I spent the day with a firm that rents drone racing sets to clubs and company events. It wants a ready-built quadcopter, flown through video goggles, in the 180 mm class (motor to motor on the diagonal), and would take 4,000 a year. Most customers are beginners, so every craft meets gates and ground daily.

**It must work with**
- the fleet's packs: four cells, 14.8 V, 150 g, 72 × 35 mm in plan, XT60 plug. Customers lean on the plug, so allow 40 N straight down.
- a 38 mm cube action camera of 75 g, carried on top.
- 5.8 GHz goggles, 2.4 GHz hand controllers, and spare video antennas with SMA threads.
- the hire case: one compartment is 260 × 260 × 120 mm, and propellers and antenna stay on.

**It must do this**
- Weigh no more than 420 g without pack and action camera.
- Pull at least four times its full flying weight. Heats last two minutes, with full power for a few seconds at a time. Good pilots flip it at 1,000 degrees a second.
- Let the pilot's view be set by hand from level to 30 degrees upward, and keep it there through a heat.
- Fall 3 m onto turf, fully loaded and in any attitude, and fly on.
- Land on wet grass with nothing at battery voltage exposed underneath.
- Have its propellers changed at the track with one hand tool.
- Let a marshal read and change the video channel on the craft itself, without goggles.

# The design

## What a hire day does to it

- **Flying weight:** 418 + 150 + 75 g = 643 g, or 6.31 N. Hover takes 1.58 N a rotor; four times the weight takes 6.31 N a rotor on average.
- **Fall:** 3 m gives 7.67 m/s. If turf gives 20 mm, 7.67² / (2 × 0.02) = 1,470 m/s², and the craft hits with about 945 N, perhaps on one motor pod.
- **Flip:** a rotor of about 5.5 × 10⁻⁶ kg m² at 30,000 rpm, turned at 17.5 rad/s, gives a 0.30 N m gyroscopic moment.

## The largest propeller inside 180 mm

| Diameter | Result |
|---|---|
| 76 mm | The same thrust needs 30,000 × (4/3)² = 53,000 rpm, more than the motor reaches unloaded |
| **102 mm, four blades** | Fits, with 24 mm between front and rear discs |
| 127 mm | Leaves 0.3 mm between discs on a square frame, and no room for a body |

The motors stand 129 mm apart across and 125.5 mm along. A square would be 127.3 mm. The extra width leaves 27.4 mm between the front discs for a pilot's camera 24.8 mm wide, so 1.3 mm a side.

## A circuit board as the floor

A single plate with everything on top is the simple frame. To take 945 N on a pod, 44 mm out from an arm root 29 mm wide, it needs 5.2 mm of a laminate that bears 320 MPa. It would crash well, but leaves power leads where gates and propellers reach them.

I choose a closed body. A 1.6 mm board follows the whole outline, an 8 mm nylon wall stands on it, and a 4 mm top plate closes it. Speed controllers lie inside the arms and the board carries the battery current, so the only power lead outside is the pack's own. A smaller plate guards the board's underside. Four nylon skids hold the board 4 mm off the ground.

## Fitting pack, cameras and antenna between the discs

A pack underneath would land first, so it goes on top, on a rubber pad under a strap. Centred on the pad, its corners come 50.6 mm from the rear motor axes, inside the 50.8 mm propeller radius. Two nylon stops ahead of it and two behind keep it further forward, where it clears by 2.6 mm, and off the antenna coupling. Without the action camera, the centre of mass then lies an estimated 6.5 mm ahead of the motors' centre; with it, (568 × 6.5 + 75 × 62) / 643 = 13 mm.

The action camera rides on a 42 × 41 mm deck on four 28 mm posts. The pilot's camera hangs below it from a steel bracket, and its lower edge dips into a window in the top plate. Each pivot screw presses a brass bush against the bracket through a spring washer, so friction holds the tilt and no plastic is clamped. The antenna dome starts 91 mm up, 2.4 mm above the action camera on its 3 mm foam pad. A camera centred on the pad touches the dome's neck, which starts at 85.5 mm, so pad and camera must move forward.

## Motor, shaft and blade

Direct drive suits the speed. A 2205 outrunner at 2,750 rpm/V turns 40,700 rpm unloaded on 14.8 V.

| Each rotor | Needed | Available |
|---|---|---|
| Torque at full power | 0.085 N m (estimate) | 0.10 rated, 0.135 N m peak |
| Current | 0.085 / 0.0035 + 1 = 25 A | 30 A controller |
| Battery plug, all four and electronics | 102 A | 60 A, 120 A in bursts |

Two 3 × 8 × 3 mm bearings sit 7 mm apart between centres, so a flip loads each with 0.30 / 0.007 = 43 N. The 3 mm shaft sees 300 / 2.65 = 113 MPa, which hardened stainless steel carries. The shaft is pressed into the bell. A clip below the lower bearing holds the rotor in.

A blade pulls 0.95 g × (3,142 rad/s)² × 27 mm = 250 N, or 14 MPa over its 18 mm² root. The corner at the hub runs higher, at an estimated 39 MPa, against about 110 MPa for damp glass-filled nylon.

## Leads

Three phase leads pass from each motor under a wall rib to its controller. The camera lead is 60 mm long and has a three-way plug. The receiver and gyro use four ways, because the camera's lead could reach the gyro's socket. The two receiver aerials leave beside the battery plug.

## Materials and processes at 4,000 a year

| Pieces | Material | Process |
|---|---|---|
| Top plate | glass-epoxy laminate, 4 mm | routed |
| Deck, bottom plate | phenolic laminate, 2 / 1.5 mm | routed |
| Main board | FR4, multilayer | etched, reflowed |
| Wall, skids, pack stops | PA6 | moulded; open-sided notches need no slides |
| Propellers | PA6-GF30 | moulded, 0.5 mm trailing edge |
| Motor bases, posts | aluminium 6061-T6 | turned; bases also milled |
| Bells | aluminium 7075-T6 | turned, milled |
| Rotor rings | steel S235 | turned |
| Shafts | stainless steel 420 | turned, hardened, ground |
| Camera bracket | steel DC01, 1.5 mm | cut, bent |
| Camera housing and cover, dome halves | ABS | moulded |
| Antenna leaves | copper wire | bent |
| Pad, strap, buckle | EPDM, fabric, acetal | die cut; cut and sewn; moulded |

Both laminates insulate next to battery joints. Phenolic is the lighter and does for deck and bottom plate; the top plate carries the arms in a fall, so it is glass-epoxy. Carbon laminate is stronger still, but it conducts. This is the choice I am least sure of.

Stators, magnets, bearings, controllers, radio boards, camera, lens, connectors, foam pads, spacers and fasteners are bought.

## Building and mending

1. Solder the plug, display, buttons and sockets to the board.
2. Screw motors and skids together through the board; fit controllers, receiver and gyro; lacquer the board's soldered joints.
3. Lower the wall over the leads; screw on bottom plate and nose skid.
4. Fit the top plate with posts, pack stops, pad and strap.
5. Plug in the camera, screw down its deck, add the antenna, then the propellers.

Eight screws free the top plate once propellers, camera and antenna are off. A new motor needs soldering, so it is a workshop job.

## Check against the brief

| Target | Verdict |
|---|---|
| 180 mm class | Met |
| 420 g empty | **Missed, by estimate**: 418 g as drawn, but about 430 g with the board's copper and small parts; to be weighed |
| 260 × 260 × 120 mm case | Met: 227 × 231 × 106 mm |
| Pack and XT60 | Fits between its stops, with 1 mm of play; the hold of strap and stops is to be tested |
| 40 N on the plug | Met: two screws 24 mm apart take 20 N each, under 1 MPa of shear on 6.4 mm of nylon thread that bears over 20; a 14 mm strip of board sees about 40 MPa, against 320 |
| Action camera | Fits once moved forward; two screw heads stand 2 mm proud, so it sits on a 3 mm foam pad. Nothing straps it down yet: a strap through the deck's slots must be added, weighed and tested |
| Radios and SMA | Both bands and the SMA thread met by the bought parts; range to be tested. The hand controllers' protocol must be asked, and a spare antenna's head must stand 71 mm above the top plate to clear the action camera |
| Four times weight | **Missed, by estimate**, with the action camera on: 6.5 N a rotor gives 26 / 6.31 = 4.1, but to balance the forward weight the rear rotors must drop to 4.3 N each, which leaves 21.6 / 6.31 = 3.4 |
| Two-minute heats, full-power bursts | Currents within ratings as drawn; plug current with the stronger rotors, and pack life, to be tested |
| 1,000 degrees a second | Shaft strong enough; rate to be flown |
| View from level to 30 degrees | Range met: 0 to 38 degrees. Holding it is to be tested |
| 3 m fall | **Missed**: a bent post can still reach a propeller, blades or antenna may land first, and the top plate isn't shown to hold |
| Nothing live below | Met: 0.5 mm of laminate covers the battery joints |
| Propellers, one tool | Met: one 8 mm spanner. Front blades are turned to straddle the deck |
| Channel on the craft | Met: two-digit display and a button, neither above the top plate; the flush 2.5 mm button takes a fingernail |

**The fall.** On a rear pod, 945 N × 44 mm = 41,600 N mm reaches the arm's root, which is 29 mm wide. If plate and board worked as one beam, 10.8 mm apart between centres, the plate would see 41,600 / (10.8 × 29 × 4) = 33 MPa. Screws at a few points do not make one beam, so I let half of that moment bend the plate alone: 20,800 / 77 = 270 MPa, against the 320 MPa that glass-epoxy bears. A 2.5 mm phenolic plate would see 640 MPa, even in a craft 43 g lighter, and crack. At 5 mm the glass-epoxy would weigh another 20 g, with nothing in hand. The plate breaks if its share of the moment passes about 59%, so it must be drop-tested. The sum also leaves out holes: 50 mm from a rear motor two of them leave 33 mm of width, again at 270 MPa and more at their edges, so they must move apart or the plate thicken.

**The weight.** The 418 g count the main board as bare laminate. Two copper planes of 0.035 mm over its 140 cm² add 2 × 0.0035 × 140 × (8.9 − 1.9) = 7 g, and capacitors, converters, leads and solder an estimated 5 g, which makes 430 g. Aluminium propeller nuts would save about 4 g; the other 6 g must come out of pieces that carry no arm. The other sums take 418 g: at 430 g the top plate would see 275 MPa, and the thrust would still be 21.6 / 6.43 = 3.4 times the weight.

**The thrust.** At the full 420 g empty the craft flies at 645 g, or 6.33 N, so propeller and winding must change to pull 6.5 × 25.3 / 21.6 = 7.6 N at each front rotor. Each then draws about 25 × (7.6 / 6.5)¹·⁵ = 32 A, above its controller's 30 A but within the 40 A allowed in bursts; the forward weight keeps the rear pair at no more than today's current, so the battery plug carries up to 102 + 2 × 7 = 116 A of its 120 A, which must be measured.

**Other weak spots.** The discs pass 1.3 mm from the pilot's camera and 1.45 mm from the front posts, so a bent post can be struck. A struck blade shatters, so the motors must stand wider apart, and closer fore and aft, by what the drop tests show; that costs a little thrust. On its side the craft lands on its blades, which reach 30 mm past the pods; upside down it lands on the antenna, where 945 N puts 93 MPa on the 3.6 mm stem, more than soft copper bears. It needs tougher or guarded blades and a springy stem. On the strap's grip alone the pack would slide in a crash: it would push on the antenna coupling with 0.15 × 1,470 = 220 N, and 6 mm further back it would meet the rear propellers. Blades in a lithium pack can start a fire, so the four stops hold its ends, and a spacer under the head of each rear body screw holds its sides. Slid as far back and sideways as they let it, the pack stays 1.5 mm from the discs. The motors and board are not sealed. The lacquer over the board's joints is there to keep wet grass from shorting the pack. There is no fuse; pulling the battery plug isolates everything.

The model below has neither the stronger rotors, the wider-set motors, the saving in weight, the action camera's strap and new place, the mended top plate nor the tougher blades and antenna yet; all of them hold up its release.

design.py (build123d, millimetres) builds the pieces and their assembly, and ends with product, the parts list, where each made piece names the folder of its shop programs. Its other words: bodies: what moves as one, the first standing still; joins: how the copies of a body hold; joints: a tree, each at 0 in the pose drawn; holds_by: the pair that keeps a setting, or hand, or load; cables: drawn only; order: each copy with the way it comes from, and how far; show: about six seconds of the product at work; in_place: wound, tied or threaded where it sits; carries: the load of its use; yearly: how many are made in a year; spec: the ratings, loads, sizes and flows of such a product; drives: what moves each axis; tools: tool points with their payload; balances: it walks, flies, swims or balances; tolerances: datums, sizes and fits that matter, by piece. Part 1 of 2:

FILE: design.py
"""A 180 mm FPV racing quadcopter. The nose points to -x; the origin lies under the crossing of the motor diagonals."""

import math

from build123d import *


# ---- the sandwich, from the floor up
SKID_H, BOARD_T, WALL_H, PLATE_T, BOTTOM_T = 4, 1.6, 8, 4, 1.5
BOARD_Z = SKID_H
FLOOR_Z = BOARD_Z + BOARD_T
PLATE_Z = FLOOR_Z + WALL_H
TOP_Z = PLATE_Z + PLATE_T
DRAFT = 1

# ---- plan of the body; an arc is (x, y, radius), hollow where the radius is negative
DIAGONAL, TRACK = 180, 129
MOTOR_X, MOTOR_Y = math.sqrt(DIAGONAL ** 2 - TRACK ** 2) / 2, TRACK / 2
FRONT_ARM, REAR_ARM = 74, 70
ARMS = {"front left": (-MOTOR_X, -MOTOR_Y, -FRONT_ARM), "front right": (-MOTOR_X, MOTOR_Y, FRONT_ARM),
        "rear right": (MOTOR_X, MOTOR_Y, REAR_ARM), "rear left": (MOTOR_X, -MOTOR_Y, -REAR_ARM)}
CLOCKWISE = ("front left", "rear right")
POD_R, POD_HOLE_D = 19, 30
EAR_AT, EAR_R, EAR_BLEND = 18, 3.3, -4
NOSE_ARC, TAIL_ARC = (11, 0, 100), (66, 0, 6)
TAIL_COVE, REAR_COVE, FRONT_COVE = (80, 20, -17), (20, 37, -18), (-37.5, 38, -14)
TAIL_BLEND, REAR_BLEND, FRONT_BLEND, NOSE_BLEND = -45, -64, -32, -80
FRONT_BOLT, REAR_BOLT = (-50, 20.4), (36.2, 21.2)
BOLT_HOLE_D, M3_HOLE_D, M2_HOLE_D, TAPPING_HOLE_D = 2.7, 3.2, 2.2, 2.4

# ---- top plate
TAB_END, TAB_HALF, TAB_CHAMFER, TAB_ROOT = 77, 6.7, 3, 62
TAB_SLOT_AT, TAB_SLOT = (73.6, 3.4), (3.6, 1.8)
PIP_AT, NOSE_PIP = [(-79.6, 49.8), (-51.3, 50), (-10.2, 19.4), (44.8, 52.5), (69.6, 46.4)], (-87, 0)
PIP_D, PIP_H, PIP_HOLE_D, PIP_FOOT_D = 1.2, 2, 1.6, 2.6
PLUG_BOSS_AT, TAIL_BOSS_AT, SMALL_HOLE_D = (60.5, 12), (69, 0), 2
LAMP_AT, LAMP_HOLE_D = (32.4, 0), 1.5
BOOT_AT, BOOT_HOLE_D = (-30.7, -17.8), 2.8
JUMPER_AT, JUMPER_WINDOW = (-37, -8.6), (5, 4.4)
SWITCH_AT, SWITCH_WINDOW = (-42.8, -17.6), (4.4, 6.4)
BUTTON_AT, BUTTON_SLOT = (48.2, 10.8), (7.4, 3.2)
DISPLAY_X, DISPLAY_WINDOW = 48.7, (8.8, 14.2)
CAMERA_WINDOW_X, CAMERA_WINDOW_HALF, CAMERA_WINDOW_R = (-79.5, -54.5), 12.5, 7.4
STRAP_X, STRAP_SLOT_Y, STRAP_SLOT = 8, 13.6, (18, 4.2)
ROUTED_R = 1
SMA_X, SMA_HOLE_D = -39.8, 6.5  # the SMA standard's panel hole: the plate takes a knock on the antenna off the soldered legs

# ---- wall
WALL_T, RIB_T, RIB_AT, BOSS_D, SMALL_BOSS_D, PILOT_D = 2, 1.5, 18.2, 5.8, 4.4, 1.7
LEAD_NOTCH, USB_NOTCH, AERIAL_NOTCH = (9, 3.6, 0.5), (9, 3.6, 0.5), (2, 2, 0.8)  # width, height, corner
SIDE_NOTCH_AT, TAIL_NOTCH_AT = (19, 18), (64.5, 16)
NOSE_SCREW_AT = (-83.5, 9)
BUSH_D, BUSH_HOLE_D = 3.5, 3.4

# ---- underside
BOTTOM_INSET, BOTTOM_R = 0.3, 2
BOTTOM_CORNERS = [(68, 12), (52, 27, 10), (-44, 27), (-54, 33), (-66, 33, 6), (-83.4, 23, 2), (-85, 13.6, 1.5), (-78, 13.6, 1.5)]
PIN_POCKET, FEED_POCKET_W, JOINT_POCKET_H = (11.6, 14.4), 4.8, 1
USB_EDGE_X, USB_TONGUE_HALF = 71.3, 5.2  # the board's edge under the micro-USB socket's lip
SKID_R, SKID_EDGE_R, SKID_WALL, SKID_NOTCH_R, SKID_DRAIN_D = 18.6, 2.2, 1.8, 4, 5
SKID_BORE_D, SKID_BORE_H, SKID_BOSS_D = 6.2, 2.6, 9
SKID_SLEEVE_D, SKID_SLEEVE_HOLE_D = 5, 4.9
NOSE_SKID_SPAN, NOSE_SKID_BACK, NOSE_SKID_Z, NOSE_LIP_T, NOSE_LIP_Z, NOSE_GAP = 13, 2.5, 1.2, 2, 6.6, 0.3
NOSE_FOOT_SPAN, NOSE_FOOT_BACK = 7.8, 9.5
NOSE_BORE_D, NOSE_BORE_H = 4.6, 1.8

# ---- 2205 motor, heights from its foot
MOTOR_HOLES = [(8, 45), (9.5, 135), (8, 225), (9.5, 315)]  # M3 on the standard 16 x 19 cross
BASE_D, BASE_T, BASE_NOTCH_AT, BASE_NOTCH_D = 26, 3.1, 11, 9
SEAT_D, TUBE_D, TUBE_TOP, STEP_D = 11.5, 9.6, 10, 6.6
SHAFT_D, BEARING_D, BEARING_W, INNER_RING_D = 3, 8, 3, 4.3
STATOR_D, STATOR_H, STATOR_Z, SLOTS = 22, 5, 4.7, 12
YOKE_D, TOOTH_W, SHOE_T, SLOT_GAP = 12.4, 1.5, 0.8, 1.4
COIL_R, COIL_W, COIL_OVER = (6.5, 10), (3.2, 5), 1
PHASE_D, PHASE_PITCH, PHASE_Z, PHASE_END = 1.8, 2.2, 2, 12.5  # 20 AWG silicone leads
BELL_D, RING_BORE, RING_Z, RING_H = 27.9, 25.7, 3.6, 7.8
POLES, MAGNET_T, MAGNET_H, MAGNET_SPAN, MAGNET_Z = 14, 1.55, 5.6, 21, 4.4
KEY_H, KEY_PLAY = 1, 0.5  # the bell's teeth between the magnets; play in degrees
BELL_BORE, BELL_FLOOR, BELL_RIM, BELL_CROWN, BELL_ROOT = 23.2, 11.4, 12.2, (12.4, 13), 14.2
BELL_BOSS_D, BELL_BLEND, PROP_SEAT = 9, 1, 19
STUD_D, STUD_TOP, STUD_THREAD, STUD_CHAMFER, STUD_ROOT_R = 5, PROP_SEAT + 15, 10, 0.5, 0.4
SPOKES, SPOKE_W, WINDOW_R, WINDOW_CORNER = 5, 3, (5.5, 11.3), 1.5
SCALLOP_R, SCALLOP_Z, SCALLOP_SPAN = 9, 12, 52
SHAFT_TOP, SHAFT_END, SHAFT_HOLE_TOP, COLLAR_D = 17, -2.2, 17.6, 4.3  # the press fit ends inside the boss, and the stud stays solid
WASHER_D, WASHER_T, END_PLAY = 4.3, 0.4, 0.1
CLIP_GROOVE_D, CLIP_D, CLIP_T, CLIP_PLAY = 2.3, 6, 0.6, 0.05  # DIN 6799 2.3
PRESS, PRESS_BAND, JOURNAL_PLAY = 0.021, 0.003, 0.005  # the shaft is u6 in the bell's H7 hole, and g6 in its bearings
BEARING_PRESS, BOND, LEAD_IN = 0.01, 0.04, 0.3

# ---- 4 x 4 inch propeller; a row is radius, leading edge (y, z), trailing edge (y, z), greatest thickness, thickness at the trailing edge
PROP_D, HUB_D, HUB_H, HUB_BORE, BLADES = 101.6, 13.6, 7, 5.1, 4
TAIL_T = 0.5  # the thinnest trailing edge that this shop fills in glass-filled nylon
ROOT = [(4.6, (4.5, 4.9), (-4.4, 2.3), 4.4, 2), (6.2, (4.2, 5), (-4.1, 2.25), 3.5, 1.2), (7.8, (4.5, 5.25), (-4.05, 2.05), 2.9, 0.8), (9.4, (5, 5.55), (-4.25, 1.8), 2.5, 0.6),
        (11, (5.55, 5.85), (-4.5, 1.55), 2.25, TAIL_T)]
BLADE = [ROOT[-1], (19, (7.5, 6.9), (-5.7, 0.7), 1.7, TAIL_T), (27, (8, 7.4), (-6.1, 0.6), 1.5, TAIL_T), (35, (7.7, 7.6), (-6, 1.2), 1.4, TAIL_T), (43, (6.7, 7.5), (-5.5, 2.3), 1.3, TAIL_T),
         (51, (5, 7.1), (-4.8, 3.6), 1.2, TAIL_T)]
AEROFOIL = [(0.015, 0.32), (0.06, 0.58), (0.2, 0.86), (0.45, 1), (0.7, 0.88), (0.9, 0.44), (1, 0)]  # along the chord, and how full: near NACA series 16
CAMBER, TIP_R, TIP_FLARE, HUB_LEAD_IN = 0.04, 1.8, 25, 0.5
HUB_POCKET_W, HUB_POCKET_SPAN, HUB_POCKET_H = 1.9, 39, 5.2
PROP_ANGLE = {"front left": 56, "front right": 36, "rear right": 59, "rear left": 75}
NUT_AF, NUT_FLANGE_D, NUT_H, NYLON_D = 8, 11.6, 6.8, 6.2  # M5 flanged lock nut

# ---- deck and posts
POST_D, POST_H, POST_THREAD, POST_DRILL = 5, 28, 6, 8
FRONT_POST, REAR_POST = (-79.6, 12.4), (-46.6, 11)
DECK_Z, DECK_T = TOP_Z + POST_H, 2
DECK_CORNERS = [(-45.3, 2.8, 1.5), (-42.2, 5.8, 1.5), (-42.2, 20.5, 3), (-84.2, 20.5, 7), (-84.2, 10, 3.5), (-76.5, 6.5, 3)]
DECK_SLOTS = [(-71.3, 0, 15, 1.8, 90), (-48.8, 0, 14.4, 2.4, 90)]  # x, y, length, width, angle
DECK_SIDE_SLOTS = [(-65, 15.8, 10.5, 2, 0), (-46.4, 16.4, 3.6, 1.8, 0), (-62, 7.7, 6.2, 2.2, 90)]
SINK_D = 5.6  # ISO 10642 M2.5
HANGER_AT = (-62, 5.7)
CAMERA_PAD = (16, 28, 3)  # under the action camera, thicker than the hanger screws' heads

# ---- camera, along its own z toward the lens; its x points up
PIVOT_X, PIVOT_Z, TILT = -68.4, 27.5, 38
CASE = [(0, 26, 23.6, 3), (3.5, 25.2, 23, 7.5), (7.5, 22.6, 20.6, 9), (11.5, 18, 18, 8.8)]  # z, height, width, corner
CHEEK_BACK, CHEEK_Y, CHEEK_PAD_Y, CHEEK_CHAMFER = -9, 10, 12.4, 3.5
PIVOT_PAD_D, PIVOT_BORE_D = 6.2, 4.7
PIVOT_BUSH_D, PIVOT_BUSH_L, PIVOT_SPRING_D, PIVOT_SPRING_T = 4.8, 1, 4.5, 0.3  # DIN 137 A M2, 0.6 high when free
INSERT_AT, INSERT_PAD_D, INSERT_D, INSERT_HOLE_D, INSERT_L = (8.8, -5.8), 5.6, 3, 2.9, 2
CASE_BACK, CASE_FRONT_T, POCKET, POCKET_H, LENS_HOLE_D = 4.2, 1.5, (15, 16.4, 2.5), 2.2, 12.2  # inside
COVER_T, FLANGE_T, COVER_FLANGE, COVER_CUP, COVER_BACK = 1, 1.2, (23.6, 19.4, 7), (16.4, 16.4, 2), -7.5
COVER_SCREW_X, COVER_SCREW_D, COVER_PILOT_D, COVER_PILOT_H, LEAD_HOLE = 9.9, 1.4, 1.1, 3.4, (4, 6)
CCD, SENSOR_Z, HOLDER_W, HOLDER_PLAY, THREAD_Z = (11.4, 12.2, 3.3), -1.5, 14, 0.06, 3.5  # 1/3 inch package
CAMERA_SOCKET, CAMERA_SOCKET_Z, CAMERA_PLUG, PLUG_GRIP, PLUG_PRESS = (2.9, 5, 4.2), -8.7, (2, 4, 3), 1.5, 0.04  # JST SH, three ways
LENS_THREAD_D, LENS_BACK, LENS_FRONT, HOOD_D, LOCK_RING_D, LOCK_RING_H = 12, SENSOR_Z + 7, 22, 17.4, 15.6, 4.5  # M12 x 0.5 lens
GLASS_D, GLASS_Z, GLASS_RISE = 5.6, 18.4, 0.8
BRACKET_T, BRACKET_R, BRACKET_X, BRACKET_EYE_R = 1.5, 1, (-65, -56.5), 2.6
BRACKET_NECK, BRACKET_SHOULDER, BRACKET_HEEL = (-62, 39.7), 42.3, 36.5

# ---- antenna, heights from the floor
SMA_D, SMA_TOP, SMA_FOOT, SMA_LEG_PITCH = 6.35, 24.5, 6.4, 5.08  # SMA, 1/4-36 UNS
SMA_LIFT, SMA_CONTACT_D = 0.5, 1
COUPLING_Z, COUPLING_H, COUPLING_AF = 19, 9, 8
SLEEVE_D, SLEEVE_TOP, STEM_D, COAX_D = 5.2, 46.5, 3.6, 2.2
DOME_D, DOME_SEAM, DOME_TOP, DOME_T, DOME_CROWN_D, DOME_SHOULDER_R = 32.6, 93.5, 105.5, 1.2, 26, 4.5
DISH_D, DISH_H = 17.6, 0.8
DOME_FLOOR, NECK_D, NECK_Z, LIP_H = 91, 6.4, 85.5, 1.5
LOBE_Z, LOBE_WIRE, LOBE_START, LOBE_LEG, LOBE_BEND_R, LOBE_FLAT, LOBE_SPAN, LOBE_SKEW = 97.1, 0.8, 1.3, 8.8, 1.6, 1.6, 120, 25

# ---- battery pad, strap and buckle
PAD, PAD_R, PAD_HOLE_D, PAD_PITCH = (45, 20, 2), 3, 4.5, (10, 8)
STRAP_W, STRAP_T, STRAP_BEND = 16, 1.5, 2.25
LOWER_BAR, UPPER_BAR, STRAP_FOOT = (-15.6, 26.5), (-21, 32), (10.8, 14.9)
STRAP_ARCH = [(8.5, 38.5, 11.5), (1, 26.5, 24.5), (-4, 35.5, 14.4)]
STRAP_RETURN, STRAP_END_WAY, STRAP_TIP, STRAP_TIP_R = (-5, 33.5, 18), -55, 8, 6.5
STRAP_TAIL, STRAP_SEAM_Z, STRAP_GAP = 10, 21.5, 0.05  # the sewn lap runs on under the plate
HOOK_W, HOOK_T = 14, 0.7
BAR_D, BAR_PLAY, BUCKLE_SIDE, BUCKLE_T = 3.4, 0.1, 2.8, 4
STOP, STOP_R, STOP_FRONT, STOP_REAR = (5, 8, 7), 1, (-37, 15), (41, 13)
SPACER_D, SPACER_H = 6, 5  # on the rear body screws, beside the pack
# The pilot's pack lies forward on the pad, against the front stops: there a 72 x 35 pack clears the propeller discs by 2.6 mm. The rear stops leave it 1 mm of play.
PACK_L = 72
PACK_X = STOP_FRONT[0] + STOP[0] / 2 + PACK_L / 2

# ---- electrics
XT60_X, XT60_SIZE, XT60_PITCH, XT60_PIN_D, XT60_HOLE_D, XT60_NOSE = 60, (8.2, 16, 16), 7.2, 4.2, 4.5, 2.8  # XT60 male
XT60_LIFT, XT60_MOUTH, XT60_COLLAR_D, XT60_WALL, XT60_RIB = 1.4, 7.5, 5.2, 0.7, (0.8, 1.2)
BUTTON, BUTTON_H, BUTTON_STEM_D, BUTTON_TRAVEL = (4.5, 4.5, 3.2), 12, 2.5, 0.25  # the stem ends flush with the top plate
DISPLAY, DISPLAY_ROWS, DISPLAY_PITCH, DISPLAY_HOLE_D = (8.2, 13.6, 9.2), 6, 2.54, 0.8
ESC_AT, ESC, ESC_TAB, ESC_TAB_Z = 32.5, (20, 13, 4.6), 2.5, 1.5
ESC_PAD_AT, ESC_PAD_Y, FEED_HOLE_D, SIGNAL_HOLE_D = 49.5, 4.2, 2.4, 1
VTX_AT, VTX = (-54.5, 0), (20, 17, 2.8)
RECEIVER_AT, RECEIVER, TAPE_T = (11, 8), (24, 15, 3.6), 1
GYRO_AT, GYRO = (-10, 0), (14, 11, 1)
SOCKETS = {"camera": (-49, 14, 180), "receiver": (37.3, 4.5, 180), "gyro": (-27.5, 0, 0)}
SOCKET_WAYS = {"camera": 3, "receiver": 4, "gyro": 4}  # only the camera's lead reaches a second socket, so its plug differs
SOCKET_L, SOCKET_H, SOCKET_PITCH, SOCKET_SIDE = 4.3, 2.9, 1, 1  # JST SH
WIRES = {1: "yellow rubber", 2: "red rubber", 3: "black rubber"}  # camera and receiver leads, by pin: signal, supply, ground
SHAFT_HOLE_D, SMA_HOLE, LEG_OUT = 8, 1.5, 0.6
AERIAL_OUT, AERIAL_L, AERIAL_SPLAY = 16, 31, 45  # sleeved beyond the wall, then a bare quarter wave at 2.4 GHz


def both(*points):
    """Each point, and its twin on the other side."""
    return [(p[0], side * p[1]) for p in points for side in (1, -1)]


def polar(radius, angle, centre=(0, 0)):
    return (centre[0] + radius * math.cos(math.radians(angle)), centre[1] + radius * math.sin(math.radians(angle)))


def arm(name, z=0):
    """At a motor's axis, with x pointing out along its arm."""
    x, y, angle = ARMS[name]
    return Location((x, y, z), (0, 0, angle))


def on_arm(name, x, y, z=0):
    return tuple((arm(name) * Pos(x, y, z)).position)


def lean(height, angle=DRAFT):
    return height * math.tan(math.radians(angle))


EARS = [polar(EAR_AT, angle, (x, y)) for x, y, angle in ARMS.values()]
BOLTS = both(FRONT_BOLT, REAR_BOLT)
POSTS = both(FRONT_POST, REAR_POST)
STOPS = both(STOP_FRONT, STOP_REAR)
PIPS = [*both(*PIP_AT), NOSE_PIP]
TAPPING_SCREWS = both(NOSE_SCREW_AT, PLUG_BOSS_AT)
PIVOT_SEAT_Y = CHEEK_Y + PIVOT_BUSH_L + PIVOT_SPRING_T
MOTOR_SCREWS = [polar(*hole) for hole in MOTOR_HOLES]
SMA_LEGS = [(SMA_X + i * SMA_LEG_PITCH / 2, j * SMA_LEG_PITCH / 2) for i in (-1, 1) for j in (-1, 1)]
DISPLAY_PINS = [(DISPLAY_X + i * DISPLAY_ROWS / 2, i * j * DISPLAY_PITCH) for i in (1, -1) for j in range(-2, 3)]
UP = (Align.CENTER, Align.CENTER, Align.MIN)
DOWN = (Align.CENTER, Align.CENTER, Align.MAX)


def heading(a, b):
    """The direction of the tangent that leaves arc a for arc b."""
    slope = max(-1, min(1, (b[2] - a[2]) / math.dist(a[:2], b[:2])))
    return math.atan2(b[1] - a[1], b[0] - a[0]) - math.asin(round(slope, 12))


def sweep_of(arc, start, end):
    return (end - start) % math.tau if arc[2] > 0 else -((start - end) % math.tau)


def on_arc(arc, way, inset=0):
    return (arc[0] + (arc[2] - inset) * math.sin(way), arc[1] - (arc[2] - inset) * math.cos(way))


def blend(a, radius, b):
    """The arc of that radius which runs smoothly from arc a into arc b."""
    ra, rb, far = abs(a[2] - radius), abs(b[2] - radius), math.dist(a[:2], b[:2])
    toward = math.degrees(math.atan2(b[1] - a[1], b[0] - a[0]))
    swing = math.degrees(math.acos((ra ** 2 + far ** 2 - rb ** 2) / (2 * ra * far)))
    arcs = [(*polar(ra, toward + side * swing, a), radius) for side in (1, -1)]
    return min(arcs, key=lambda c: abs(sweep_of(c, heading(a, c), heading(c, b))))


def body_arcs():
    """The body's outline, anticlockwise from the tail."""
    def pod(name):
        x, y, angle = ARMS[name]
        return [(x, y, POD_R), EAR_BLEND, (*polar(EAR_AT, angle, (x, y)), EAR_R), EAR_BLEND, (x, y, POD_R)]
    half = [TAIL_COVE, TAIL_BLEND, *pod("rear right"), REAR_BLEND, REAR_COVE, FRONT_COVE, FRONT_BLEND, *pod("front right"), NOSE_BLEND, NOSE_ARC]
    half = [c if isinstance(c, tuple) else blend(half[k - 1], c, half[k + 1]) for k, c in enumerate(half)]
    return [TAIL_ARC, *half, *((x, -y, r) for x, y, r in half[-2::-1])]


def body_outline(inset=0, z=0):
    arcs = body_arcs()
    ways = [heading(a, b) for a, b in zip(arcs, arcs[1:] + arcs[:1])]
    with BuildSketch(Plane.XY.offset(z)) as sketch:
        with BuildLine():
            for k, arc in enumerate(arcs):
                start, end = on_arc(arc, ways[k - 1], inset), on_arc(arc, ways[k], inset)
                ThreePointArc(start, on_arc(arc, ways[k - 1] + sweep_of(arc, ways[k - 1], ways[k]) / 2, inset), end)
                onward = on_arc(arcs[(k + 1) % len(arcs)], ways[k], inset)
                if math.dist(end, onward) > 0.01:
                    Line(end, onward)
        make_face()
    return sketch.sketch


def rounded(corners, plane=Plane.XY):
    """A polygon through (x, y) or (x, y, corner radius)."""
    with BuildSketch(plane) as sketch:
        with BuildLine():
            Polyline([c[:2] for c in corners], close=True)
        make_face()
        for c in corners:
            if len(c) > 2:
                fillet(sketch.vertices().sort_by_distance((c[0], c[1], 0))[0], c[2])
    return sketch.sketch


def turned(corners):
    """The half section of a round piece, from (radius, z) corners."""
    return rounded(corners, Plane.XZ)


def mirrored(corners):
    """A half outline on +y, closed by its twin."""
    return [*corners, *((c[0], -c[1], *c[2:]) for c in corners[::-1])]


def xt60_section(grow=0, z=0):
    x, y = XT60_SIZE[0] / 2 + grow, XT60_SIZE[1] / 2 + grow
    return rounded([(x, y, 0.8), (-x, y, 0.8), (-x, XT60_NOSE - y, 0.8), (XT60_NOSE - x, -y, 0.8), (x - XT60_NOSE, -y, 0.8), (x, XT60_NOSE - y, 0.8)], Plane.XY.offset(z))


# ================================================================ body
def make_top_plate():
    tab = rounded(mirrored([(TAB_END, TAB_HALF - TAB_CHAMFER, ROUTED_R), (TAB_END - TAB_CHAMFER, TAB_HALF, ROUTED_R), (TAB_ROOT, TAB_HALF)]))
    front, back = CAMERA_WINDOW_X
    window = rounded(mirrored([(back, CAMERA_WINDOW_HALF, ROUTED_R), (front, CAMERA_WINDOW_HALF, CAMERA_WINDOW_R)]))
    with BuildPart() as plate:
        extrude(body_outline(), PLATE_T, dir=(0, 0, 1))
        extrude(tab, PLATE_T, dir=(0, 0, 1))
        extrude(window, PLATE_T, dir=(0, 0, 1), mode=Mode.SUBTRACT)
        extrude(Pos(XT60_X, 0) * xt60_section(0.3), PLATE_T, dir=(0, 0, 1), mode=Mode.SUBTRACT)
        with BuildSketch():
            for places, size in (([JUMPER_AT], JUMPER_WINDOW), ([SWITCH_AT], SWITCH_WINDOW), (both(BUTTON_AT), BUTTON_SLOT),
                                 ([(DISPLAY_X, 0)], DISPLAY_WINDOW), (both((STRAP_X, STRAP_SLOT_Y)), STRAP_SLOT)):
                with Locations(places):
                    RectangleRounded(*size, ROUTED_R)
            for x, y in both(TAB_SLOT_AT):
                with Locations((x, y)):
                    SlotOverall(*TAB_SLOT, rotation=math.copysign(45, -y))
            for places, d in (([a[:2] for a in ARMS.values()], POD_HOLE_D), ([(SMA_X, 0)], SMA_HOLE_D), (EARS + BOLTS + POSTS, BOLT_HOLE_D),
                              (PIPS, PIP_HOLE_D), ([*both(PLUG_BOSS_AT), TAIL_BOSS_AT], SMALL_HOLE_D), (STOPS, TAPPING_HOLE_D), ([LAMP_AT], LAMP_HOLE_D), ([BOOT_AT], BOOT_HOLE_D)):
                with Locations(places):
                    Circle(d / 2)
        extrude(amount=PLATE_T, mode=Mode.SUBTRACT)
    return plate.part


def wall_notches():
    """Ways under the wall and its ribs, for the motor leads, the USB socket and the aerials."""
    notches = [*((arm(name) * Pos(-RIB_AT, 0), RIB_T + 2, LEAD_NOTCH) for name in ARMS), (Pos(*TAIL_BOSS_AT), 10, USB_NOTCH),
               *((Pos(x - 2, y), 6, AERIAL_NOTCH) for x, y in both(TAIL_NOTCH_AT)), *((Location((*at, 0), (0, 0, 90)), 5, AERIAL_NOTCH) for at in both(SIDE_NOTCH_AT))]
    with BuildPart() as steel:
        for place, length, (width, height, corner) in notches:
            top = width / 2 - lean(height, 3)
            arch = [(width / 2, 0), *((y, height, corner) for y in (top, -top)), (-width / 2, 0)]
            extrude(rounded(arch, Plane(place * Plane.YZ.location)), length / 2, both=True)
    return steel.part


def make_wall():
    slim = lean(WALL_H)
    with BuildPart() as ribs:
        for name in ARMS:
            with BuildSketch(arm(name) * Pos(-RIB_AT, 0)):
                Rectangle(RIB_T, 2 * POD_R)
            extrude(amount=WALL_H, taper=DRAFT)
        with BuildSketch():
            for x, y in both(PLUG_BOSS_AT, NOSE_SCREW_AT):
                with Locations((x + math.copysign(3, x), y)):
                    Rectangle(6, RIB_T)
            for bolt, cove in ((FRONT_BOLT, FRONT_COVE), (REAR_BOLT, REAR_COVE)):
                for (x, y), (cx, cy) in zip(both(bolt), both(cove)):
                    with Locations(Location((x, y, 0), (0, 0, math.degrees(math.atan2(cy - y, cx - x))))):
                        Rectangle(8, 2 * RIB_T, align=(Align.MIN, Align.CENTER))
        extrude(amount=WALL_H, taper=DRAFT)
        extrude(body_outline(WALL_T / 2), WALL_H, dir=(0, 0, 1), mode=Mode.INTERSECT)
    with BuildPart() as wall:
        loft([body_outline(), body_outline(slim, WALL_H)], ruled=True)
        loft([body_outline(WALL_T), body_outline(WALL_T - slim, WALL_H)], ruled=True, mode=Mode.SUBTRACT)
        add(ribs.part)
        for places, d in ((EARS + BOLTS, BOSS_D), ([*TAPPING_SCREWS, TAIL_BOSS_AT], SMALL_BOSS_D), (PIPS, PIP_FOOT_D)):
            with Locations(places):
                Cone(d / 2, d / 2 - slim, WALL_H, align=UP)
        with Locations([(x, y, WALL_H) for x, y in PIPS]):
            Cone(PIP_D / 2, PIP_D / 2 - lean(PIP_H, 3), PIP_H, align=UP)
        with Locations(EARS + BOLTS):
            Cylinder(BUSH_HOLE_D / 2, WALL_H, align=UP, mode=Mode.SUBTRACT)
        with Locations([*TAPPING_SCREWS, TAIL_BOSS_AT]):
            Cylinder(PILOT_D / 2, WALL_H, align=UP, mode=Mode.SUBTRACT)
        add(wall_notches(), mode=Mode.SUBTRACT)
    return wall.part


def board_holes():
    """The unplated holes of the main board, as (places, diameter)."""
    return [([a[:2] for a in ARMS.values()], SHAFT_HOLE_D), ([on_arm(name, *at)[:2] for name in ARMS for at in MOTOR_SCREWS], M3_HOLE_D),
            (EARS + BOLTS, BOLT_HOLE_D), (TAPPING_SCREWS, TAPPING_HOLE_D)]


def board_outline():
    """The body's outline, squared off at the tail for the USB socket."""
    with BuildSketch() as outline:
        add(body_outline())
        with Locations((USB_EDGE_X, 0)):
            Rectangle(2 * USB_TONGUE_HALF, 2 * USB_TONGUE_HALF, align=(Align.MAX, Align.CENTER))
            Rectangle(2 * USB_TONGUE_HALF, 2 * USB_TONGUE_HALF, align=(Align.MIN, Align.CENTER), mode=Mode.SUBTRACT)
        fillet([v for v in outline.vertices() if abs(abs(v.Y) - USB_TONGUE_HALF) < 0.01], ROUTED_R)
    return outline.sketch


def make_main_board():
    leads = [(both((XT60_X, XT60_PITCH / 2)), XT60_HOLE_D), (SMA_LEGS, SMA_HOLE), (DISPLAY_PINS, DISPLAY_HOLE_D),
             *(([on_arm(name, -ESC_PAD_AT, k * ESC_PAD_Y)[:2] for name in ARMS], FEED_HOLE_D if k else SIGNAL_HOLE_D) for k in (-1, 0, 1))]
    with BuildPart() as board:
        extrude(board_outline(), BOARD_T, dir=(0, 0, 1))
        with BuildSketch():
            for places, d in board_holes() + leads:
                with Locations(places):
                    Circle(d / 2)
        extrude(amount=BOARD_T, mode=Mode.SUBTRACT)
    return board.part


def joint_pockets():
    """Room for the solder under the battery plug and the speed controllers' leads. Blind, so that these live joints stay covered."""
    with BuildSketch(Plane.XY.offset(BOTTOM_T)) as pockets:
        with Locations((XT60_X, 0)):
            RectangleRounded(*PIN_POCKET, BOTTOM_R)
        with Locations([arm(name) * Pos(-ESC_PAD_AT, 0) for name in ARMS]):
            SlotCenterToCenter(2 * ESC_PAD_Y, FEED_POCKET_W, rotation=90)
    return pockets.sketch


def make_bottom_plate():
    with BuildPart() as plate:
        extrude(body_outline(BOTTOM_INSET), BOTTOM_T, dir=(0, 0, 1))
        extrude(rounded(mirrored(BOTTOM_CORNERS)), BOTTOM_T, dir=(0, 0, 1), mode=Mode.INTERSECT)
        with BuildSketch():
            for places, d in ((BOLTS, BOLT_HOLE_D), (both(PLUG_BOSS_AT), TAPPING_HOLE_D)):
                with Locations(places):
                    Circle(d / 2)
            # room for the soldered legs
            with Locations((SMA_X, 0)):
                RectangleRounded(SMA_FOOT + 3, SMA_FOOT + 3, BOTTOM_R)
            with Locations((DISPLAY_X - DISPLAY_ROWS / 2, 0), (DISPLAY_X + DISPLAY_ROWS / 2, 0)):
                SlotCenterToCenter(4 * DISPLAY_PITCH, 2.6, rotation=90)
        extrude(amount=BOTTOM_T, mode=Mode.SUBTRACT)
        extrude(joint_pockets(), -JOINT_POCKET_H, mode=Mode.SUBTRACT)
    return plate.part


def skid_hollow():
    """What is cored out of a pod skid's hidden side."""
    depth = SKID_H - SKID_WALL
    with BuildPart() as hollow:
        with Locations((0, 0, SKID_WALL)):
            Cone(SKID_R - SKID_WALL - lean(depth, 10), SKID_R - SKID_WALL, depth, align=UP)
            for places, r in ((MOTOR_SCREWS, SKID_BOSS_D / 2), ([(EAR_AT, 0)], SKID_NOTCH_R + SKID_WALL)):
                with Locations(places):
                    Cone(r, r - lean(depth, 2), depth, align=UP, mode=Mode.SUBTRACT)
        fillet(hollow.edges().group_by(Axis.Z)[0], SKID_WALL / 4)
    return hollow.part


def make_pod_skid():
    with BuildPart() as skid:
        Cone(SKID_R - lean(SKID_H, 5), SKID_R, SKID_H, align=UP)
        fillet(skid.edges().sort_by(Axis.Z)[0], SKID_EDGE_R)
        Cylinder(SKID_DRAIN_D / 2, SKID_H, align=UP, mode=Mode.SUBTRACT)
        add(skid_hollow(), mode=Mode.SUBTRACT)
        with Locations((EAR_AT, 0)):
            Cone(SKID_NOTCH_R + lean(SKID_H, 2), SKID_NOTCH_R, SKID_H, align=UP, mode=Mode.SUBTRACT)
        with Locations(MOTOR_SCREWS):
            Cone(SKID_BORE_D / 2 + lean(SKID_BORE_H, 2), SKID_BORE_D / 2, SKID_BORE_H, align=UP, mode=Mode.SUBTRACT)
            Cylinder(SKID_SLEEVE_HOLE_D / 2, SKID_H, align=UP, mode=Mode.SUBTRACT)
    return skid.part


def make_skid_sleeve():
    """Takes a motor screw's clamp past the nylon, whose ledge the head only keeps in place."""
    return ring(M3_HOLE_D, SKID_SLEEVE_D, SKID_H - SKID_BORE_H)


def make_nose_skid():
    x, _, r = NOSE_ARC
    inner, outer = r + NOSE_GAP, r + NOSE_GAP + NOSE_LIP_T
    foot = [(r - NOSE_FOOT_BACK, BOARD_Z), (r - NOSE_FOOT_BACK + 0.3, NOSE_SKID_Z), (r - NOSE_SKID_BACK + 0.5, NOSE_SKID_Z), (r - NOSE_SKID_BACK + 0.5, BOARD_Z)]
    strip = [(r - NOSE_SKID_BACK, BOARD_Z), (r - NOSE_SKID_BACK + 0.3, NOSE_SKID_Z), (r, NOSE_SKID_Z, 2), (outer, BOARD_Z), (outer - 0.2, NOSE_LIP_Z, 0.5), (inner + 0.1, NOSE_LIP_Z), (inner, BOARD_Z)]
    with BuildPart() as skid:
        for section, span in ((strip, NOSE_SKID_SPAN), (foot, NOSE_FOOT_SPAN)):
            revolve(rounded(section, Plane((x, 0, 0), x_dir=(*polar(1, 180 - span), 0), z_dir=(*polar(1, 90 - span), 0))), Axis((x, 0, 0), (0, 0, 1)), 2 * span)
        with Locations([(*at, NOSE_SKID_Z) for at in both(NOSE_SCREW_AT)]):
            Cone(NOSE_BORE_D / 2 + 0.1, NOSE_BORE_D / 2, NOSE_BORE_H, align=UP, mode=Mode.SUBTRACT)
            Cylinder(TAPPING_HOLE_D / 2, BOARD_Z - NOSE_SKID_Z, align=UP, mode=Mode.SUBTRACT)
    return skid.part


# ================================================================ motor
def base_section():
    c, bore = LEAD_IN, (BEARING_D - BEARING_PRESS) / 2
    return [(bore, c), (bore + c, 0), (BASE_D / 2 - c, 0), (BASE_D / 2, c), (BASE_D / 2, BASE_T), (SEAT_D / 2, BASE_T), (SEAT_D / 2, STATOR_Z), (TUBE_D / 2, STATOR_Z),
            (TUBE_D / 2, TUBE_TOP - 0.2), (TUBE_D / 2 - 0.2, TUBE_TOP), (bore + 0.2, TUBE_TOP), (bore, TUBE_TOP - 0.2), (bore, TUBE_TOP - BEARING_W),
            (STEP_D / 2, TUBE_TOP - BEARING_W), (STEP_D / 2, BEARING_W), (bore, BEARING_W)]


def make_motor_base():
    with BuildPart() as base:
        revolve(turned(base_section()), Axis.Z)
        with BuildSketch():
            with PolarLocations(BASE_NOTCH_AT + BASE_NOTCH_D / 2, 4):
                SlotCenterToCenter(BASE_NOTCH_D, BASE_NOTCH_D)
            with Locations(MOTOR_SCREWS):
                Circle(3 / 2)
        extrude(amount=BASE_T, mode=Mode.SUBTRACT)
    return base.part


def make_stator_core():
    with BuildPart() as core:
        with BuildSketch(Plane.XY.offset(STATOR_Z)):
            Circle(STATOR_D / 2)
            Circle(STATOR_D / 2 - SHOE_T, mode=Mode.SUBTRACT)
            with PolarLocations(STATOR_D / 2, SLOTS, start_angle=180 / SLOTS):
                Rectangle(4 * SHOE_T, SLOT_GAP, mode=Mode.SUBTRACT)
            with PolarLocations(STATOR_D / 4, SLOTS):
                Rectangle(STATOR_D / 2 - SHOE_T, TOOTH_W)
            Circle(YOKE_D / 2)
            Circle((TUBE_D + BOND) / 2, mode=Mode.SUBTRACT)
        extrude(amount=STATOR_H)
    return core.part


def make_winding():
    middle, under = STATOR_Z + STATOR_H / 2, STATOR_Z - COIL_OVER
    with BuildPart() as coil:
        for r, width, over in zip(COIL_R, COIL_W, (COIL_OVER - 0.3, COIL_OVER)):
            with BuildSketch(Plane.YZ.offset(r)):
                with Locations((0, middle)):
                    RectangleRounded(width, STATOR_H + 2 * over, over)
        loft(ruled=True)
        with Locations((0, 0, middle)):
            Box(STATOR_D, TOOTH_W, STATOR_H, mode=Mode.SUBTRACT)
    with BuildPart() as winding:
        with PolarLocations(0, SLOTS):
            add(coil.part)
        # the links from coil to coil, and the three phase ends
        revolve(turned([(COIL_R[0] + 0.6, under + 0.1), (COIL_R[0] + 2.8, under + 0.1), (COIL_R[0] + 2.8, under + 0.7), (COIL_R[0] + 0.6, under + 0.7)]), Axis.Z)
        for k in (-1, 0, 1):
            with Locations((-COIL_R[0] - 2.1, k * PHASE_PITCH, PHASE_Z - 0.3)):
                Cylinder(0.4, under + 0.7 - PHASE_Z, align=UP)
            with Locations(Location((-COIL_R[0] - 1.6, k * PHASE_PITCH, PHASE_Z), (0, -90, 0))):
                Cylinder(PHASE_D / 2, PHASE_END - COIL_R[0] - 1.6, align=UP)
    return winding.part


def bell_section():
    ring_top, spigot, hole = RING_Z + RING_H, (RING_BORE - BOND) / 2, SHAFT_D / 2
    foot, point = MAGNET_Z + MAGNET_H - KEY_H, hole / math.tan(math.radians(70))
    return [(0, STUD_TOP), (STUD_D / 2 - STUD_CHAMFER, STUD_TOP), (STUD_D / 2, STUD_TOP - STUD_CHAMFER), (STUD_D / 2, PROP_SEAT, STUD_ROOT_R), (BELL_BOSS_D / 2, PROP_SEAT),
            (BELL_BOSS_D / 2, BELL_ROOT, BELL_BLEND), BELL_CROWN, (BELL_D / 2, BELL_RIM), (BELL_D / 2, ring_top), (spigot, ring_top), (spigot, foot + LEAD_IN), (spigot - LEAD_IN, foot),
            (BELL_BORE / 2, foot), (BELL_BORE / 2, BELL_FLOOR), (hole + LEAD_IN, BELL_FLOOR), (hole, BELL_FLOOR + LEAD_IN), (hole, SHAFT_HOLE_TOP), (0, SHAFT_HOLE_TOP + point)]


def sector(inner, outer, low, high, span):
    """A piece of a ring, evenly about +x."""
    with BuildPart() as piece:
        revolve(Rot(0, 0, -span / 2) * turned([(inner, low), (outer, low), (outer, high), (inner, high)]), Axis.Z, span)
    return piece.part


def bell_windows():
    with BuildSketch(Plane.XY.offset(BELL_FLOOR)) as windows:
        Circle(WINDOW_R[1])
        Circle(WINDOW_R[0], mode=Mode.SUBTRACT)
        with PolarLocations(BELL_D / 4, SPOKES):
            Rectangle(BELL_D / 2, SPOKE_W, mode=Mode.SUBTRACT)
        fillet(windows.vertices(), WINDOW_CORNER)
    return windows.sketch


def make_bell():
    """The same shape takes a right-hand or a left-hand M5 thread. Teeth on the spigot space the magnets; the rim is stepped down between the spokes."""
    seat = sector(STATOR_D / 2, BELL_D / 2, MAGNET_Z, MAGNET_Z + MAGNET_H, MAGNET_SPAN + KEY_PLAY)
    scallop = sector(SCALLOP_R, BELL_D, SCALLOP_Z, BELL_ROOT, SCALLOP_SPAN)
    with BuildPart() as bell:
        revolve(turned(bell_section()), Axis.Z)
        extrude(bell_windows(), BELL_ROOT + BELL_BLEND - BELL_FLOOR, mode=Mode.SUBTRACT)
        with PolarLocations(0, POLES):
            add(seat, mode=Mode.SUBTRACT)
        with PolarLocations(0, SPOKES, start_angle=180 / SPOKES):
            add(scallop, mode=Mode.SUBTRACT)
    return bell.part


def make_rotor_ring():
    bore, out, top = RING_BORE / 2, BELL_D / 2, RING_Z + RING_H
    with BuildPart() as ring:
        revolve(turned([(bore, RING_Z), (out, RING_Z), (out, top - 0.2), (out - 0.2, top), (bore + LEAD_IN, top), (bore, top - LEAD_IN)]), Axis.Z)
    return ring.part


def make_magnet():
    out = (RING_BORE - BOND) / 2
    return sector(out - MAGNET_T, out, MAGNET_Z, MAGNET_Z + MAGNET_H, MAGNET_SPAN)


def shaft_section():
    """The collar stops the press into the bell and stands on the upper bearing, so the end play comes from the shaft's and the base's own steps."""
    r, groove, top = (SHAFT_D - JOURNAL_PLAY) / 2, CLIP_GROOVE_D / 2, -WASHER_T - END_PLAY
    seat, collar, bottom = (SHAFT_D + PRESS) / 2, COLLAR_D / 2, top - CLIP_T - CLIP_PLAY
    return [(0, SHAFT_END), (r - LEAD_IN, SHAFT_END), (r, SHAFT_END + LEAD_IN), (r, bottom), (groove, bottom), (groove, top), (r, top), (r, TUBE_TOP), (collar, TUBE_TOP),
            (collar, BELL_FLOOR), (seat, BELL_FLOOR), (seat, SHAFT_TOP - LEAD_IN), (seat - LEAD_IN, SHAFT_TOP), (0, SHAFT_TOP)]


def make_shaft():
    with BuildPart() as shaft:
        revolve(turned(shaft_section()), Axis.Z)
    return shaft.part


def ring(bore, outside, height):
    with BuildPart() as piece:
        Cylinder(outside / 2, height, align=UP)
        Cylinder(bore / 2, height, align=UP, mode=Mode.SUBTRACT)
    return piece.part


def make_bearing_outer():
    """MR83ZZ, 3 x 8 x 3, with its balls and shields."""
    inner, race, out, w = INNER_RING_D / 2 + 0.05, BEARING_D / 2 - 0.6, BEARING_D / 2, BEARING_W
    with BuildPart() as outer:
        revolve(turned([(inner, 0.3), (race, 0.3), (race, 0), (out, 0), (out, w), (race, w), (race, w - 0.3), (inner, w - 0.3)]), Axis.Z)
    return outer.part


def make_bearing_inner():
    return ring(SHAFT_D, INNER_RING_D, BEARING_W)


def make_shaft_washer():
    return ring(SHAFT_D + 0.1, WASHER_D, WASHER_T)


def make_shaft_clip():
    with BuildPart() as clip:
        with BuildSketch():
            Circle(CLIP_D / 2)
            Circle(CLIP_GROOVE_D / 2, mode=Mode.SUBTRACT)
            with Locations((CLIP_D / 2, 0)):
                Rectangle(CLIP_D, 0.85 * CLIP_GROOVE_D, mode=Mode.SUBTRACT)
        extrude(amount=CLIP_T)
    return clip.part


# ================================================================ propellers
def camber_point(row, s, hand, rise=0):
    """A point of a blade's mean line, s = 0 at the leading edge and 1 at the trailing edge."""
    radius, (y0, z0), (y1, z1) = row[:3]
    arch = 4 * CAMBER * (y0 - y1) * s * (1 - s)
    return (radius, hand * (y0 + (y1 - y0) * s), z0 + (z1 - z0) * s + arch + rise)


def blade_section(row, hand):
    """A cambered aerofoil with a round nose and a thin trailing edge."""
    thick, tail = row[3:]
    upper, lower = ([camber_point(row, s, hand, side * (full * (thick - s * tail) + s * tail) / 2) for s, full in AEROFOIL] for side in (1, -1))
    steps = [math.sqrt(s) for s, _ in AEROFOIL]
    skin = Edge.make_spline([*upper[::-1], camber_point(row, 0, hand), *lower], parameters=[*(-t for t in steps[::-1]), 0, *steps])
    return Face(Wire([skin, Edge.make_line(lower[-1], upper[-1])]))

def blade_plan(hand):
    """Trims the tip to the disc and rounds its corners."""
    tip, (lead, _), (trail, _) = BLADE[-1][:3]
    with BuildSketch() as plan:
        add(rounded([(x, hand * y) for x, y in ((0, lead + lean(tip, TIP_FLARE)), (0, trail - lean(tip, TIP_FLARE)), (tip, trail), (tip, lead))][::hand]))
        Circle(PROP_D / 2, mode=Mode.INTERSECT)
        fillet(plan.vertices().sort_by(Axis.X)[-2:], TIP_R)
    return plan.sketch


def hub_pockets():
    """What is cored out of the hub from below, between the blades."""
    with BuildPart() as pockets:
        with Locations([polar((HUB_D + HUB_BORE) / 4, 360 * (k + 0.5) / BLADES + side * HUB_POCKET_SPAN / 2) for k in range(BLADES) for side in (1, -1)]):
            Cone(HUB_POCKET_W / 2, HUB_POCKET_W / 2 - lean(HUB_POCKET_H), HUB_POCKET_H, align=UP)
    return pockets.part


def propeller(hand):
    """hand 1 turns anticlockwise, seen from above. At 30,000 rpm a blade pulls 250 N."""
    with BuildPart() as blade:
        for rows in (ROOT, BLADE):
            loft([blade_section(row, hand) for row in rows])
        extrude(blade_plan(hand), 2 * HUB_H, both=True, mode=Mode.INTERSECT)
    bore, r = HUB_BORE / 2, HUB_D / 2
    with BuildPart() as prop:
        revolve(turned([(bore, HUB_LEAD_IN), (bore + HUB_LEAD_IN, 0), (r, 0), (r - lean(HUB_H), HUB_H, 0.5), (bore, HUB_H)]), Axis.Z)
        with PolarLocations(0, BLADES):
            add(blade.part)
        add(hub_pockets(), mode=Mode.SUBTRACT)
    return prop.part


def make_propeller_ccw():
    return propeller(1)


def make_propeller_cw():
    return propeller(-1)


def make_prop_nut():
    bore, corner = STUD_D / 2, NUT_AF / math.sqrt(3)
    with BuildPart() as nut:
        with BuildSketch():
            RegularPolygon(corner, 6)
        extrude(amount=NUT_H - 2)
        revolve(turned([(bore, 0), (NUT_FLANGE_D / 2, 0), (NUT_FLANGE_D / 2, 0.7), (NUT_AF / 2 - 0.1, 1.7), (NUT_AF / 2 - 0.1, NUT_H, 0.7), (NYLON_D / 2, NUT_H),
                        (NYLON_D / 2, NUT_H - LEAD_IN), (bore, NUT_H - LEAD_IN)]), Axis.Z)
        Cylinder(bore, NUT_H, align=UP, mode=Mode.SUBTRACT)
    return nut.part


# ================================================================ deck and camera
def make_post():
    r, c, tap, drill = POST_D / 2, LEAD_IN, 2.5 / 2, 2.05 / 2
    hole = [(tap, 0), (tap, POST_THREAD), (drill, POST_THREAD), (drill, POST_DRILL), (0, POST_DRILL + drill / math.tan(math.radians(59)))]
    with BuildPart() as post:
        revolve(turned([*hole[::-1], (r - c, 0), (r, c), (r, POST_H - c), (r - c, POST_H), *((x, POST_H - z) for x, z in hole)]), Axis.Z)
    return post.part


def make_deck():
    with BuildPart() as deck:
        extrude(rounded(mirrored(DECK_CORNERS)), DECK_T, dir=(0, 0, 1))
        with BuildSketch():
            for x, y, length, width, angle in DECK_SLOTS + mirrored(DECK_SIDE_SLOTS):
                with Locations((x, y)):
                    SlotOverall(length, width, rotation=angle)
        extrude(amount=DECK_T, mode=Mode.SUBTRACT)
        with Locations([(x, y, DECK_T) for x, y in POSTS]):
            CounterSinkHole(BOLT_HOLE_D / 2, SINK_D / 2, DECK_T, counter_sink_angle=90)
    return deck.part


def make_camera_pad():
    with BuildPart() as pad:
        with BuildSketch():
            RectangleRounded(*CAMERA_PAD[:2], PAD_R)
            with Locations(both((0, HANGER_AT[1]))):
                Circle(PAD_HOLE_D / 2, mode=Mode.SUBTRACT)
        extrude(amount=CAMERA_PAD[2])
    return pad.part


def bracket_leg():
    """A leg's outline below the bend, in the product's x and z."""
    eye, (front, back) = (PIVOT_X, PIVOT_Z, BRACKET_EYE_R), BRACKET_X
    down, up = heading((*BRACKET_NECK, 0), eye), heading(eye, (back, BRACKET_HEEL, 0))
    with BuildSketch() as leg:
        with BuildLine():
            Polyline(on_arc(eye, up), (back, BRACKET_HEEL), (back, DECK_Z), (front, DECK_Z), (front, BRACKET_SHOULDER), BRACKET_NECK, on_arc(eye, down))
            ThreePointArc(on_arc(eye, down), on_arc(eye, down + sweep_of(eye, down, up) / 2), on_arc(eye, up))
        make_face()
    return leg.sketch


def make_camera_bracket():
    inner, foot = CHEEK_Y - BRACKET_T, PIVOT_Z - 2 * BRACKET_EYE_R
    half = [(inner, DECK_Z - BRACKET_T, BRACKET_R), (inner, foot), (CHEEK_Y, foot), (CHEEK_Y, DECK_Z, BRACKET_R + BRACKET_T)]
    with BuildPart() as bracket:
        extrude(Plane.XZ * bracket_leg(), CHEEK_Y + 1, both=True)
        extrude(rounded([*half, *((-c[0], *c[1:]) for c in half[::-1])], Plane.YZ.offset(PIVOT_X)), 20, both=True, mode=Mode.INTERSECT)
        with Locations([(x, y, DECK_Z) for x, y in both(HANGER_AT)]):
            Cylinder(2 / 2, BRACKET_T, align=DOWN, mode=Mode.SUBTRACT)
        with Locations(Location((PIVOT_X, 0, PIVOT_Z), (90, 0, 0))):
            Cylinder(2 / 2, 2 * CHEEK_Y, mode=Mode.SUBTRACT)
    return bracket.part


def cheek_plane(side, y):
    """On a cheek, looking outward; its x is the camera's."""
    return Plane((0, side * y, 0), x_dir=(1, 0, 0), z_dir=(0, side, 0))


def cheek_gap():
    """The room between the cheeks, behind the camera's body."""
    wide = CHEEK_Y + lean(CASE_BACK - CHEEK_BACK, 0.6)
    with BuildPart() as gap:
        extrude(rounded([(CHEEK_Y, CASE_BACK), (-CHEEK_Y, CASE_BACK), (-wide, CHEEK_BACK), (wide, CHEEK_BACK)], Plane.YZ), CASE[0][1] / 2 + 2, both=True)
    return gap.part


def camera_pocket():
    """The room for the lens holder, whose square flange it keeps level, and for the lens and the cover's screws."""
    front, tube = CASE[-1][0], HOLDER_W + 0.6
    with BuildPart() as pocket:
        for z, size in ((CASE_BACK, [v + lean(POCKET_H) for v in POCKET]), (CASE_BACK + POCKET_H, POCKET), (front - CASE_FRONT_T, (tube, tube, tube / 2 - 0.2))):
            with BuildSketch(Plane.XY.offset(z)):
                RectangleRounded(*size)
        loft(ruled=True)
        Cylinder(LENS_HOLE_D / 2, front, align=UP)
        with Locations((COVER_SCREW_X, 0, CASE_BACK), (-COVER_SCREW_X, 0, CASE_BACK)):
            Cylinder(COVER_PILOT_D / 2, COVER_PILOT_H, align=UP)
    return pocket.part


def make_camera_housing():
    _, high, wide, corner = CASE[0]
    front = CASE[-1][0]
    side_view = [(-high, front), (-high, CHEEK_BACK + high / 2 + CHEEK_CHAMFER), (CHEEK_CHAMFER - high / 2, CHEEK_BACK, 2), (high / 2 - CHEEK_CHAMFER / 2, CHEEK_BACK, 2), (high, CHEEK_BACK + high / 2 + CHEEK_CHAMFER / 2), (high, front)]
    with BuildPart() as housing:
        for z, *size in CASE:
            with BuildSketch(Plane.XY.offset(z)):
                RectangleRounded(*size)
        loft()
        with BuildSketch():
            RectangleRounded(high, wide, corner)
        extrude(amount=CHEEK_BACK, taper=DRAFT)
        extrude(rounded(side_view, Plane.XZ), wide, both=True, mode=Mode.INTERSECT)
        for side in (1, -1):
            for (x, z), d in (((0, 0), PIVOT_PAD_D), (INSERT_AT, INSERT_PAD_D)):
                with Locations(Pos(x, 0, z) * cheek_plane(side, CHEEK_Y).location):
                    Cone(d / 2, d / 2 - 0.15, CHEEK_PAD_Y - CHEEK_Y, align=UP)
        add(cheek_gap(), mode=Mode.SUBTRACT)
        add(camera_pocket(), mode=Mode.SUBTRACT)
        for side in (1, -1):
            for (x, z), d in (((0, 0), PIVOT_BORE_D), (INSERT_AT, INSERT_HOLE_D)):
                with Locations(Pos(x, 0, z) * cheek_plane(side, CHEEK_Y).location):
                    Cylinder(d / 2, CHEEK_PAD_Y - CHEEK_Y, align=UP, mode=Mode.SUBTRACT)
    return housing.part


def cover_hollow():
    high, wide, corner = COVER_CUP
    with BuildPart() as hollow:
        with BuildSketch(Plane.XY.offset(CASE_BACK)):
            RectangleRounded(high - 2 * COVER_T, wide - 2 * COVER_T, corner - 1)
        extrude(amount=COVER_BACK + COVER_T - CASE_BACK, taper=DRAFT)
        fillet(hollow.edges().group_by(Axis.Z)[0], COVER_T / 3)
    return hollow.part


def make_camera_cover():
    with BuildPart() as cover:
        with BuildSketch(Plane.XY.offset(CASE_BACK)):
            RectangleRounded(*COVER_FLANGE)
        extrude(amount=-FLANGE_T, taper=DRAFT)
        with BuildSketch(Plane.XY.offset(CASE_BACK - FLANGE_T)):
            RectangleRounded(*COVER_CUP)
        extrude(amount=COVER_BACK + FLANGE_T - CASE_BACK, taper=DRAFT)
        fillet(cover.faces().filter_by(Plane.XY).sort_by(Axis.Z)[1].inner_wires()[0].edges(), COVER_T / 4)
        add(cover_hollow(), mode=Mode.SUBTRACT)
        with BuildSketch(Plane.XY.offset(COVER_BACK)):
            RectangleRounded(*LEAD_HOLE, 1)
        extrude(amount=COVER_T, taper=3, mode=Mode.SUBTRACT)
        with Locations((COVER_SCREW_X, 0, CASE_BACK), (-COVER_SCREW_X, 0, CASE_BACK)):
            Cylinder(COVER_SCREW_D / 2 + 0.1, FLANGE_T, align=DOWN, mode=Mode.SUBTRACT)
    return cover.part


def make_camera_module():
    """The lens holder with its flange, the CCD on its board 7 mm behind the lens, and the signal board with the lead's socket."""
    face, signal = CASE[-1][0] - CASE_FRONT_T, CAMERA_SOCKET_Z + CAMERA_SOCKET[2]
    with BuildPart() as module:
        for z, top, size in ((SENSOR_Z - 1, CASE_BACK, (HOLDER_W, HOLDER_W, 1)), (CASE_BACK, CASE_BACK + POCKET_H - 0.2, (POCKET[0] - HOLDER_PLAY, POCKET[1] - HOLDER_PLAY, POCKET[2])),
                             (signal, signal + 1, (HOLDER_W - 0.4, HOLDER_W - 0.4, 1)), (signal + 1, SENSOR_Z - 1, (8, 4, 0.5))):
            with BuildSketch(Plane.XY.offset(z)):
                RectangleRounded(*size)
            extrude(amount=top - z)
        with Locations((0, 0, face)):
            Cylinder(HOLDER_W / 2, face - CASE_BACK - 1, align=DOWN)
            Cylinder(LENS_THREAD_D / 2, face - THREAD_Z, align=DOWN, mode=Mode.SUBTRACT)
        with Locations((0, 0, SENSOR_Z)):
            Box(CCD[1] + 0.4, CCD[1] + 0.4, THREAD_Z - SENSOR_Z, align=UP, mode=Mode.SUBTRACT)
            Box(*CCD, align=UP)
        with Locations((0, 0, CAMERA_SOCKET_Z)):
            Box(*CAMERA_SOCKET, align=UP)
            Box(*CAMERA_PLUG, align=UP, mode=Mode.SUBTRACT)
    return module.part


def make_camera_plug():
    with BuildPart() as plug:
        with Locations((0, 0, CAMERA_SOCKET_Z)):
            Box(CAMERA_PLUG[0], CAMERA_PLUG[1] + PLUG_PRESS, CAMERA_PLUG[2], align=UP)
            Box(*CAMERA_SOCKET[:2], PLUG_GRIP, align=DOWN)
    return plug.part


def make_lens():
    r, hood, neck = LENS_THREAD_D / 2, HOOD_D / 2, CASE[-1][0] + LOCK_RING_H + 0.6
    with BuildPart() as lens:
        revolve(turned([(0, LENS_BACK), (r, LENS_BACK), (r, neck), (hood - 1.5, neck), (hood, LENS_FRONT - 2), (hood, LENS_FRONT, 0.4), (hood - 1.3, LENS_FRONT), (GLASS_D / 2 + 0.2, GLASS_Z), (0, GLASS_Z)]), Axis.Z)
    return lens.part


def make_lens_glass():
    with BuildPart() as glass:
        with BuildSketch(Plane.XZ):
            with BuildLine():
                Polyline((0, GLASS_Z + GLASS_RISE), (0, GLASS_Z), (GLASS_D / 2, GLASS_Z))
                TangentArc((0, GLASS_Z + GLASS_RISE), (GLASS_D / 2, GLASS_Z), tangent=(1, 0))
            make_face()
        revolve(axis=Axis.Z)
    return glass.part


def make_lock_ring():
    return ring(LENS_THREAD_D, LOCK_RING_D, LOCK_RING_H)


def make_insert():
    return ring(2, INSERT_D, INSERT_L)


def make_pivot_bush():
    """The pivot screw and its spring washer clamp this against the bracket, and the plastic carries none of it."""
    return ring(M2_HOLE_D, PIVOT_BUSH_D, PIVOT_BUSH_L)


def make_pivot_spring():
    return ring(M2_HOLE_D, PIVOT_SPRING_D, PIVOT_SPRING_T)
